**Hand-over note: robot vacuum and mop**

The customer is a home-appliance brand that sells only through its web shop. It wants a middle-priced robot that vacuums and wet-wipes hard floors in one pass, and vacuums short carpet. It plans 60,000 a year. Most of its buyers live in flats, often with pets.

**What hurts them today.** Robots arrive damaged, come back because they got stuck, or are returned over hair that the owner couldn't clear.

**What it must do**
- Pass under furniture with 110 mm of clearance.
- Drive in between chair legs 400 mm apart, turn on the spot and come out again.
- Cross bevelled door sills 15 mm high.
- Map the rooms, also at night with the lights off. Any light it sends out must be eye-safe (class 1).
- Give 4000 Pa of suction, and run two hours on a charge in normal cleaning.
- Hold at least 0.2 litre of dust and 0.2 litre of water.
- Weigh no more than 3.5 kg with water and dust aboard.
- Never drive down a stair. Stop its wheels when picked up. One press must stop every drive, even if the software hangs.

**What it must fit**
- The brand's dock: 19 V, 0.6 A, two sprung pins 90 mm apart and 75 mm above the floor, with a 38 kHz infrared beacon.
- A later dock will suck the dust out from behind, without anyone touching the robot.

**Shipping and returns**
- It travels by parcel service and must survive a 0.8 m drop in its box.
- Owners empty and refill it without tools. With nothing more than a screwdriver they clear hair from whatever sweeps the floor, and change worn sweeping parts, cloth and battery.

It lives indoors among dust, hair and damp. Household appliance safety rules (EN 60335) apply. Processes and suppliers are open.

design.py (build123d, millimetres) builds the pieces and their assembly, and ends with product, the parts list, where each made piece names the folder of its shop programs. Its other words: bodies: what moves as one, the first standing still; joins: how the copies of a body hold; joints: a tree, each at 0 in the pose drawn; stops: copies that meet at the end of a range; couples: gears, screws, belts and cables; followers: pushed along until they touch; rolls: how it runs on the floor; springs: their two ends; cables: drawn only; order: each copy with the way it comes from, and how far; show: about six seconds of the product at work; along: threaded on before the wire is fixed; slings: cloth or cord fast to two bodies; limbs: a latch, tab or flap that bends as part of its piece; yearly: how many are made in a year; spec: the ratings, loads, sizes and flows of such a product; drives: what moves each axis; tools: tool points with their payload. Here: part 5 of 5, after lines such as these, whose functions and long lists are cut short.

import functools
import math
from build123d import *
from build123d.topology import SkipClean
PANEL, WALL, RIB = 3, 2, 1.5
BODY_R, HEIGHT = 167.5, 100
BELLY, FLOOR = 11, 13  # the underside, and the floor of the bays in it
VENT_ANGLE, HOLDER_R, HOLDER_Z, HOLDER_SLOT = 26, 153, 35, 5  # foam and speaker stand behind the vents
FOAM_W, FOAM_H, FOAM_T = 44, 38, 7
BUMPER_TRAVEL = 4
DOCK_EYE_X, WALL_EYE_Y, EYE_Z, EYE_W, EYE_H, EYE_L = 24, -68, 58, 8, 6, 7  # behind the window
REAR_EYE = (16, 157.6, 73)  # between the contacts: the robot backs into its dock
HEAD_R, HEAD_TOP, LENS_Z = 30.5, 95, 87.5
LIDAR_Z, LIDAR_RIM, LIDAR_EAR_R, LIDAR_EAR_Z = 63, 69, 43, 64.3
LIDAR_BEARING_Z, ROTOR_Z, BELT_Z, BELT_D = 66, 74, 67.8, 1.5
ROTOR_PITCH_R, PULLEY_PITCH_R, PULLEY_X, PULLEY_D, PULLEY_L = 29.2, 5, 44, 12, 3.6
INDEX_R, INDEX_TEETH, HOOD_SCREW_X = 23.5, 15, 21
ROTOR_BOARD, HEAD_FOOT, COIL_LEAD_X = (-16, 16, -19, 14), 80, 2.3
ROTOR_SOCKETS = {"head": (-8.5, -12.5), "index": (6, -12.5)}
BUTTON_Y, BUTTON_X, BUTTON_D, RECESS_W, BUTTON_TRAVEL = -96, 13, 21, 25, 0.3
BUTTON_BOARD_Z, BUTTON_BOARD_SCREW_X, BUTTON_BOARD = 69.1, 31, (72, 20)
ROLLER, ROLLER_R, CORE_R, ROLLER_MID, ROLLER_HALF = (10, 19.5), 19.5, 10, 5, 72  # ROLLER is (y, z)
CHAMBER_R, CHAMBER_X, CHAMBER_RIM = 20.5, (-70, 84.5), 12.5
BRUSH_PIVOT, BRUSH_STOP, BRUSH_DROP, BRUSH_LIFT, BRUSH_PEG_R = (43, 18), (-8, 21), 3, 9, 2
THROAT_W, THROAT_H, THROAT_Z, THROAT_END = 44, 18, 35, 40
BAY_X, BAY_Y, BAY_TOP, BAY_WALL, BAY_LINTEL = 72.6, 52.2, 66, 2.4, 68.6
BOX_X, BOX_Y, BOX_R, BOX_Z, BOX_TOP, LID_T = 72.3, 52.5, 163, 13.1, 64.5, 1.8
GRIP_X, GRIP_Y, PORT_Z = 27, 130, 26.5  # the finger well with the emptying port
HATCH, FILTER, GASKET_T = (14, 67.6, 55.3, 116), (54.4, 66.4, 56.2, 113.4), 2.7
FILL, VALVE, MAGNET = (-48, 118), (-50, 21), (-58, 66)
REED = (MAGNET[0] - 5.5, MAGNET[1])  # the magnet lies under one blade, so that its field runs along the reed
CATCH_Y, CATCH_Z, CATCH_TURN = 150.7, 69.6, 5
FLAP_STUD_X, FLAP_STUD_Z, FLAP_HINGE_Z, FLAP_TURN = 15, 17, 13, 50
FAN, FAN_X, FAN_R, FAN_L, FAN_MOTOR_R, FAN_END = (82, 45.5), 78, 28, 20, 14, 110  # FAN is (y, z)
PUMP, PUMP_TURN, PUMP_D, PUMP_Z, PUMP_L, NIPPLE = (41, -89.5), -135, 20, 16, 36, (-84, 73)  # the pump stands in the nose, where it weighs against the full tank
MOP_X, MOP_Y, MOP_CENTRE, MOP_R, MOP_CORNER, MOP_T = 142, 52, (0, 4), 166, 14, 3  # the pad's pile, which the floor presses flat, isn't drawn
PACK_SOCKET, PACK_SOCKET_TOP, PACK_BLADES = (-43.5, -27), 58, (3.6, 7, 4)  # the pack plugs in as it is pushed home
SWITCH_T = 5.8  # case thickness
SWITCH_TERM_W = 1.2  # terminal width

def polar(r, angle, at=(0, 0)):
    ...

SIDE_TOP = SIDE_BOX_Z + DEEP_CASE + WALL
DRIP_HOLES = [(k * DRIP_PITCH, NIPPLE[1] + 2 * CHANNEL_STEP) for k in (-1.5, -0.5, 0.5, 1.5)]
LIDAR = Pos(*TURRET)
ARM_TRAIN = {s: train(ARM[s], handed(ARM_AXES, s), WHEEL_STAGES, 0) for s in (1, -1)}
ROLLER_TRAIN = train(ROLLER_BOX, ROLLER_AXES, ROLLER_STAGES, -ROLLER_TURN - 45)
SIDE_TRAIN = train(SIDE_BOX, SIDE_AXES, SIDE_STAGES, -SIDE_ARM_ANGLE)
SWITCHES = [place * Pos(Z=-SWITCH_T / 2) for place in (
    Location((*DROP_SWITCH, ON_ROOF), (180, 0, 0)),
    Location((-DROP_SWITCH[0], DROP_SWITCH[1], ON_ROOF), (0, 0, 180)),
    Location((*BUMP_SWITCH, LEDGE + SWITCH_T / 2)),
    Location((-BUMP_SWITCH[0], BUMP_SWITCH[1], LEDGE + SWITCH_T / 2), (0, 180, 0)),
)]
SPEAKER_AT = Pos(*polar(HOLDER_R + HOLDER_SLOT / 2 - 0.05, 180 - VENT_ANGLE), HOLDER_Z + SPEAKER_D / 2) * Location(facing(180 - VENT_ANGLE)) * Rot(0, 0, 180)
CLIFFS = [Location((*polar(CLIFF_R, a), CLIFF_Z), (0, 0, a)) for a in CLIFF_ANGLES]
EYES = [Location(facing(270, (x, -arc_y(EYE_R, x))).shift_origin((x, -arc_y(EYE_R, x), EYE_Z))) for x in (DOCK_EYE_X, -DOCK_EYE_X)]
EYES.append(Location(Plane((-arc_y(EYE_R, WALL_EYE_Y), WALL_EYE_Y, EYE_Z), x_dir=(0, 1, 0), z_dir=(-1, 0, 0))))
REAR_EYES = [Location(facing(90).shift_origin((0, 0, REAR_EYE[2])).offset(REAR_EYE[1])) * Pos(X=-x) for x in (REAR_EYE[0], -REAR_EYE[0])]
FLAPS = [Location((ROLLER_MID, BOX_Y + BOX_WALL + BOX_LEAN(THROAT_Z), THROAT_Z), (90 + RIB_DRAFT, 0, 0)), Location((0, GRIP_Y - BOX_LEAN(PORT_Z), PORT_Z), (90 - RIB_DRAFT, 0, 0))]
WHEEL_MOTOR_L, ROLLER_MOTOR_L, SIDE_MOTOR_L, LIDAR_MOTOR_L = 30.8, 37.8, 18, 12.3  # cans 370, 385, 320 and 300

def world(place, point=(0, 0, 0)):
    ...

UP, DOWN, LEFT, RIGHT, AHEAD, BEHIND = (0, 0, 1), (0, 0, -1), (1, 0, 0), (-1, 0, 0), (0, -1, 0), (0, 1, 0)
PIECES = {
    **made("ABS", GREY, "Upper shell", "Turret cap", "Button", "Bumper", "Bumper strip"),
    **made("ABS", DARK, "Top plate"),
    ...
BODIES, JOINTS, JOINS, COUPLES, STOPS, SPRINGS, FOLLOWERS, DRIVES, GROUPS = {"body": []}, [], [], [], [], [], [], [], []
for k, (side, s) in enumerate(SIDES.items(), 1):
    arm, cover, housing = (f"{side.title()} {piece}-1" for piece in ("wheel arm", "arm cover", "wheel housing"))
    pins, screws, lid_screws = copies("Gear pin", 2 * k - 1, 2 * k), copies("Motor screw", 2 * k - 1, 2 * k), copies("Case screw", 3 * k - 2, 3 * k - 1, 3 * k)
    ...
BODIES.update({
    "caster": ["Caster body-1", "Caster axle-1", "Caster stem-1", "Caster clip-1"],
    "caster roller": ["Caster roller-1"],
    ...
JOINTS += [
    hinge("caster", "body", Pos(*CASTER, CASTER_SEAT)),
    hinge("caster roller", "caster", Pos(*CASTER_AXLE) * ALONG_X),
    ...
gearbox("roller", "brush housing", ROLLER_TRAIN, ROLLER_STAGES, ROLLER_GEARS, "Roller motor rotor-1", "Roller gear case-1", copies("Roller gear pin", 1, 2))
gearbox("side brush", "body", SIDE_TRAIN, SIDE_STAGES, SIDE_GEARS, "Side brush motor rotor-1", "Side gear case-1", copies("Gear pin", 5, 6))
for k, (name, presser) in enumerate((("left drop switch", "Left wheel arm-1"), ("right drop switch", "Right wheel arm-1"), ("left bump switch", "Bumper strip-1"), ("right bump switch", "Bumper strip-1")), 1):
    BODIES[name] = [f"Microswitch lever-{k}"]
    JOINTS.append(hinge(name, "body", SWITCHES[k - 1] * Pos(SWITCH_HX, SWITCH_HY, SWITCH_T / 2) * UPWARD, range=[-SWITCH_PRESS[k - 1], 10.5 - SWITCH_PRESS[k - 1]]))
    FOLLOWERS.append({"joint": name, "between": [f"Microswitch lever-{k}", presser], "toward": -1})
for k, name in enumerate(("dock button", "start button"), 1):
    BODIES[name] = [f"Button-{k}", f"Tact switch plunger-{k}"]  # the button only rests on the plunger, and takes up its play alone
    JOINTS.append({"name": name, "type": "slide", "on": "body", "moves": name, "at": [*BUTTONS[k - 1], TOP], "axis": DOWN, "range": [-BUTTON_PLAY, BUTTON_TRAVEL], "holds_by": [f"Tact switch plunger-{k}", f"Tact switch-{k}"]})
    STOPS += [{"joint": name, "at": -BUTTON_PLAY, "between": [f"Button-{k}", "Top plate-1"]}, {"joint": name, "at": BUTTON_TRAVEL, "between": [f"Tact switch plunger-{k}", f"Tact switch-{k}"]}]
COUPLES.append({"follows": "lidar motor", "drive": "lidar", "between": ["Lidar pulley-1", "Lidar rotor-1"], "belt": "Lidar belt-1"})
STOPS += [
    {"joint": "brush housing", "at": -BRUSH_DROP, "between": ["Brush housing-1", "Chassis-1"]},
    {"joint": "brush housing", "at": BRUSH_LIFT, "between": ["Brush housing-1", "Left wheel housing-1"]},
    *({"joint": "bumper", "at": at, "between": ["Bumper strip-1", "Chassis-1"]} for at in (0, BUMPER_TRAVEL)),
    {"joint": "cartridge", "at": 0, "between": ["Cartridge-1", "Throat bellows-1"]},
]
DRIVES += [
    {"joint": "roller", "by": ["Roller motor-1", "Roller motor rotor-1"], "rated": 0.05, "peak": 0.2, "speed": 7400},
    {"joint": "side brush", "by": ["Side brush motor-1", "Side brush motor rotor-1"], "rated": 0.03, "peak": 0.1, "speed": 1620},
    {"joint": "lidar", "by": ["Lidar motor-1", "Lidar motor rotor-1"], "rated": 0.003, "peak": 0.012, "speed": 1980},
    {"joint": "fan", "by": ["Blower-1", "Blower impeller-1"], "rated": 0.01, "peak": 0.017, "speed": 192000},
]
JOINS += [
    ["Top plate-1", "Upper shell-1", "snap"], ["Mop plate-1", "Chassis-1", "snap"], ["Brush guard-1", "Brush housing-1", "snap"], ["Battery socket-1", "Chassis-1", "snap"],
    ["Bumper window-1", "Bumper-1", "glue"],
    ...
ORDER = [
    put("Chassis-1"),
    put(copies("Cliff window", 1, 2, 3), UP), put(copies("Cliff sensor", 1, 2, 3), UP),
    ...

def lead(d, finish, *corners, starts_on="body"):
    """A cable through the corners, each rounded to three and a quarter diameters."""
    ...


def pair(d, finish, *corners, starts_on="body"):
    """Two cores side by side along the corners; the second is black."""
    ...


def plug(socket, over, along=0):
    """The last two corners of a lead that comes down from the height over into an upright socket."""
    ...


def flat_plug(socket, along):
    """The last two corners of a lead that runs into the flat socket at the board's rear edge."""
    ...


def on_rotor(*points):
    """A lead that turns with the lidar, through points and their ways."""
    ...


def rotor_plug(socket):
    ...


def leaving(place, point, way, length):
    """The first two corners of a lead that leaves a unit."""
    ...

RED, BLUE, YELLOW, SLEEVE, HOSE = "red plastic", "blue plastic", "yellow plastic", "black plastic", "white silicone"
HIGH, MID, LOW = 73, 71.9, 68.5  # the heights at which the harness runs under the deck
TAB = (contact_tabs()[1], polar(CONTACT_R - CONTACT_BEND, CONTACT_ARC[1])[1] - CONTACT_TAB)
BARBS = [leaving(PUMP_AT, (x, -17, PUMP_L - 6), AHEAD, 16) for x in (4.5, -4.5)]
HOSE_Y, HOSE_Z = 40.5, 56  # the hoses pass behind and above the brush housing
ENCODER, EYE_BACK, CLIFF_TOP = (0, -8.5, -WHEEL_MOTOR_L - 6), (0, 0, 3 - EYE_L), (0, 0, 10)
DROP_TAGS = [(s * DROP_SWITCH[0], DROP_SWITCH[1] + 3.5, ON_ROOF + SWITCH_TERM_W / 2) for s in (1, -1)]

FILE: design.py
# Rails: VBAT 14.4 V from the pack, through a 15 A blade socket, 1.3 mm2 leads, an XT30 plug and fuse F1 of 12 A.
# VMOT, 10.3 A peak, is VBAT behind a MOSFET that a flip-flop holds on: the pause button or a reset of the processor clears it and cuts the drives.
# DOCK 19 V 0.6 A from the contacts feeds a step-down charger (0.53 A, then 16.8 V; the pack's thermistor stops it), which needs no firmware.
# +5V 2 A (0.9 A of VBAT) from a step-down converter that the start button or the dock turns on and the processor holds; let go, the robot is off
# and draws 0.1 mA. +3V3 0.8 A from a regulator behind it. The lidar's coil and all sensors hang on switched branches of the two.
# Wheel motors (1.5 A peak, PH plugs of 2 A) and roller (2.75 A, XH plug of 3 A): DRV8870 bridges on VMOT, whose shunts set these limits;
# the wheels' encoders go to the processor's timers. Side brush (0.8 A): MOSFET on VMOT with flyback diode and shunt.
# Blower (3.75 A at 12 V): two XH contacts and cores each for VMOT and ground, speed command and tachometer.
# Pump (0.4 A, run in short bursts) and lidar motor (0.2 A): MOSFETs on a branch of +5V, behind a further MOSFET that the same flip-flop holds on.
# Speaker: amplifier on +5V.
# Cliff, dock and wall sensors: supply, ground and one input each. Drop, bump and reed switches and the two buttons: inputs with pull-ups;
# a bump switch is closed at rest, so a broken lead reads as a knock. The processor ramps the wheels at 0.3 m/s2, and stops them on a drop switch.
# The lidar's scans go to the navigation module. On the lidar's rotor, a board rectifies the turning coil's current to 5 V for the ranging head,
# and sends its data down the axis by an infrared LED.
# No plug joins a lead of the chassis to one of the upper shell. One drawn cable may hold several cores: six to a wheel and to the blower,
# three to a sensor; the leads to the button board and to the lidar's coil are twin. Plugs and cable ties aren't drawn
# The sizes below are the harness's corners
CABLES = [
    *(lead(2, colour, (PACK_SOCKET[0] + x, PACK_SOCKET[1], PACK_SOCKET_TOP), (PACK_SOCKET[0] + x, PACK_SOCKET[1], 67.5), *flat_plug("battery", along)) for colour, x, along in ((RED, -5, -2.5), (SLEEVE, -1, 2.5))),
    lead(1, YELLOW, (PACK_SOCKET[0] + 3, PACK_SOCKET[1], PACK_SOCKET_TOP), (PACK_SOCKET[0] + 3, PACK_SOCKET[1], 67), *plug("thermistor", 67)),
    lead(1.5, RED, (*TAB, HIGH), (TAB[0], 100, HIGH), (58, 20, HIGH), (58, -40, HIGH), *plug("charge", HIGH, -2)),
    lead(1.5, SLEEVE, (-TAB[0], TAB[1], HIGH), (-TAB[0], 135, HIGH), (19, 100, HIGH), (54, 19, HIGH), *plug("charge", HIGH, 2)),
    lead(2.8, SLEEVE, (FAN_END, FAN[0], FAN[1] + 6), (FAN_END + 10, FAN[0], FAN[1] + 6), (FAN_END + 10, FAN[0] - 2, 70), (84, 22, 70), (72, -10, HIGH + 0.5), (60.5, -55, HIGH + 0.5), *plug("fan", HIGH + 1)),
    lead(2.4, SLEEVE, *leaving(ARM_TRAIN[1][0], ENCODER, DOWN, 12), (72, -49, MID - 2), (60, -66, MID - 2), (60, -78, MID), *plug("left wheel", MID, 0), starts_on="left arm"),
    lead(2.4, SLEEVE, *leaving(ARM_TRAIN[-1][0], ENCODER, DOWN, 12), (-63, -42, MID), *plug("right wheel", MID, 2), starts_on="right arm"),
    *pair(0.9, BLUE, DROP_TAGS[0], (*DROP_TAGS[0][:2], LOW), (95, -45, LOW), (95, -78, LOW), (72, -99.5, LOW), *plug("left wheel", LOW + 1, -6)),
    *pair(0.9, BLUE, DROP_TAGS[1], (*DROP_TAGS[1][:2], LOW), (-96, -45, LOW), (-80, -76, LOW), *plug("right wheel", LOW + 1, -6)),
    *pair(1.4, RED, *leaving(ROLLER_TRAIN[0], (0, 4.5, -ROLLER_MOTOR_L), DOWN, 14), (-20, 3, HIGH - 0.5), (-41.5, 2, HIGH - 0.5), (-41.5, -66, HIGH - 0.5), *plug("roller", HIGH - 0.5), starts_on="brush housing"),
    *pair(1.1, RED, world(SIDE_TRAIN[0], (0, 5, -SIDE_MOTOR_L)), world(SIDE_TRAIN[0], (0, 5, SIDE_TOP - MID)), *plug("side brush", MID)),
    *pair(1.1, RED, (PUMP[0], PUMP[1] - PUMP_D / 2, PUMP_Z + 26), (PUMP[0], -133, PUMP_Z + 26), (PUMP[0], -133, LOW), *plug("pump", LOW)),
    *pair(0.9, YELLOW, (REED[0] - 7, REED[1], MID), (-88, REED[1], MID), (-92, 40, HIGH), (-92, -70, HIGH), (-62, -112, HIGH), *plug("reed", HIGH)),
    *pair(0.9, BLUE, *leaving(SPEAKER_AT, (0, -8.9, -3.9), DOWN, 24), (-100, 54, HIGH), (-95, 40, HIGH), (-95, -62, HIGH), (-70, -90, HIGH), *plug("speaker", HIGH)),
    *pair(1, YELLOW, *leaving(LIDAR, (4.5, 0, LIDAR_BEARING_Z + 3.6), DOWN, 11.5), (34, -20, 58.1), (63, -22, 58.1), (63, -38, LOW), *plug("lidar", LOW, -2)),
    *pair(0.9, RED, *leaving(LIDAR, (PULLEY_X, 5, LIDAR_Z - LIDAR_MOTOR_L), DOWN, 7), (67, -32.5, 43.7), (67, -38, LOW), *plug("lidar", LOW, 2)),
    *pair(1, BLUE, (0, BUTTON_Y, BUTTON_BOARD_Z - 2.1), (18, BUTTON_Y, BUTTON_BOARD_Z - 2.1), (28, -101.5, 67.3), (50, -101.5, 67.3), *plug("buttons", 67.3)),
    lead(1.4, YELLOW, *leaving(CLIFFS[0], CLIFF_TOP, UP, 35), *plug("front cliff", 67.5)),
    lead(1.4, YELLOW, *leaving(CLIFFS[1], CLIFF_TOP, UP, 34), (100, -96, 66.5), (72, -117, LOW), *plug("left sensors", LOW, 1.5)),
    lead(1.4, YELLOW, *leaving(CLIFFS[2], CLIFF_TOP, UP, 18), (-98, -82, 50.5), (-90, -88, 69.6), *plug("right sensors", 69.6, -1.5)),
    *(core for switch, s, socket in zip(SWITCHES[2:], (1, -1), ("left sensors", "right sensors"))
      for core in pair(0.9, RED, *leaving(switch, (0, -4, SWITCH_T / 2 + s * SWITCH_TERM_W / 2), (0, 0, s), 3.2), (s * 139.8, -43, 38.5), (s * 139.8, -43, 62), (s * 132, -53, LOW), (s * 100, -96, LOW), (s * 66, -116, MID), *plug(socket, MID, -s * 2))),
    lead(1.4, BLUE, *leaving(EYES[2], EYE_BACK, DOWN, 12), (-100, -69, HIGH), (-40, -108, HIGH), (38, -108, HIGH), (58, -96, HIGH), *plug("front eyes", HIGH, -3.75)),
    *(lead(1.4, BLUE, *leaving(eye, EYE_BACK, DOWN, 8), (x, -131, 70.5), (38, y, 70.5), (72, y + 8, 70.5), *plug("front eyes", 70.5, along)) for eye, x, y, along in zip(EYES, (DOCK_EYE_X, -DOCK_EYE_X), (-119.5, -117.5), (0, 3.75))),
    *(lead(1.4, BLUE, *leaving(eye, EYE_BACK, DOWN, 5), (x, 138, HIGH - 0.4), (x + 36, 100, HIGH), (64 + along, 20, HIGH), (70 + along, -60, MID), *plug("rear eyes", MID, -along)) for eye, x, along in zip(REAR_EYES, (REAR_EYE[0], -REAR_EYE[0]), (2, -2))),
    on_rotor(((0, -INDEX_R, ROTOR_Z + WALL), UP), ((3, -18, ROTOR_Z + 13.5), polar(1, 61) + (0,)), rotor_plug("index")),
    on_rotor(((ROTOR_SOCKETS["head"][0], -3, LENS_Z), AHEAD), rotor_plug("head")),
    *({**on_rotor(((s * 2.6, 0, ROTOR_Z - 0.6), UP), ((s * COIL_LEAD_X, 0, ROTOR_Z + WALL), UP)), "finish": "copper"} for s in (1, -1)),
    # Hoses, 2.5 inside: from the tank's spigot to the pump, and on to the drip nipple over the mop; their ends are stretched over the barbs
    lead(4, HOSE, (VALVE[0] - 8, BAY_Y - 6.2, VALVE[1]), (VALVE[0] - 22, BAY_Y - 6.2, VALVE[1]), (VALVE[0] - 22, BAY_Y - 6.2, HOSE_Z), (-50, HOSE_Y, HOSE_Z), (-6, HOSE_Y, HOSE_Z), (-6, -10, HOSE_Z - 1.5), *BARBS[0][::-1]),
    lead(4, HOSE, *BARBS[1], (0, -10, HOSE_Z + 1), (0, HOSE_Y, HOSE_Z + 5), (-50, HOSE_Y, HOSE_Z + 5), (NIPPLE[0], BAY_Y - 6.2, HOSE_Z + 5), (*NIPPLE, HOSE_Z + 5), (*NIPPLE, FLOOR + 7)),
]

# Air: mouth, throat, inlet flap and bin up to the filter; then from behind the filter through the blower to the exhaust foam.
# Water: from the tank through its valve to the spigot's barb, from where hoses lead through the pump to the nipple, and on through the mop's channels.
FLOWS = [
    {"of": "air", "bar": 0.04, "in": [ROLLER_MID, ROLLER[0] + CHAMBER_R + 2, THROAT_Z], "out": [FILTER[0] - 8, *FAN], "open": {"inlet flap": FLAP_TURN}, "bore": 10},
    {"of": "air", "bar": 0.04, "in": [FILTER[1] + 2, *FAN], "out": [*polar(HOLDER_R - 12, VENT_ANGLE), HOLDER_Z + FOAM_H / 2], "bore": 3},
    {"of": "water", "bar": 0.01, "in": [*FILL, VALVE[1]], "out": [VALVE[0] - 9, BAY_Y - 6.2, VALVE[1]], "bore": 1.2},
    {"of": "water", "bar": 0.01, "in": [*NIPPLE, FLOOR + 5], "out": [*DRIP_HOLES[-1], MOP_T + 0.7], "bore": 0.8},
]

product = {
    "name": "Robot vacuum and mop",
    "yearly": 60000,
    "pieces": PIECES,
    "bodies": BODIES,
    "joins": JOINS,
    "joints": JOINTS,
    "stops": STOPS,
    "couples": COUPLES,
    "followers": FOLLOWERS,
    "springs": SPRINGS,
    "drives": DRIVES,
    "tools": [{"on": "Cartridge-1", "at": [0, 95, 40], "payload_kg": 0.33}],
    "limbs": [
        {"name": "catch", "of": "Tank lid-1", "box": [[-11, GRIP_Y + 0.5, 53], [11, BOX_R, CATCH_Z + 1]], "at": [0, GRIP_Y, BOX_TOP + 1], "axis": RIGHT, "range": [0, CATCH_TURN]},
        *({"name": name, "of": f"Flap-{k}", "box": [[-THROAT_W, -THROAT_H, -4], [THROAT_W, FLAP_HINGE_Z, 0.5]], "at": world(place, (0, FLAP_HINGE_Z, -0.5)), "axis": LEFT, "range": [0, FLAP_TURN]}
          for k, (name, place) in enumerate(zip(("inlet flap", "emptying flap"), FLAPS), 1)),
    ],
    "slings": [["Throat bellows-1", "body", "brush housing"]],  # a rubber sleeve that folds and stretches between the two
    "rolls": {"along": AHEAD, "wheels": [["left wheel", "Tyre-1"], ["right wheel", "Tyre-2"], ["caster roller", "Caster roller-1"]]},
    "cables": CABLES,
    "order": ORDER,
    "show": [
        {"move": {"start button": BUTTON_TRAVEL}, "seconds": 0.3},
        {"move": {"start button": 0, "lidar": 360, "fan": 1440}, "seconds": 0.7},
        {"move": {"roll": 450, "lidar": 1800, "side brush": -1440, "roller": -2880, "fan": 7200}, "seconds": 3, "steady": True},
        {"move": {"bumper": BUMPER_TRAVEL, "brush housing": BRUSH_LIFT, "lidar": 1980, "side brush": -1620, "roller": -3240, "fan": 7920}, "seconds": 0.5, "steady": True},
        {"move": {"roll": 300, "bumper": 0, "brush housing": 0, "caster": 180, "lidar": 2700, "side brush": -2340, "roller": -4680, "fan": 10800}, "seconds": 1.5},
    ],
    "spec": {"size": [335, 335, HEIGHT], "grams": 2800, "volts": 14.4, "watts": 22, "run_hours": 2, "flows": FLOWS},
}
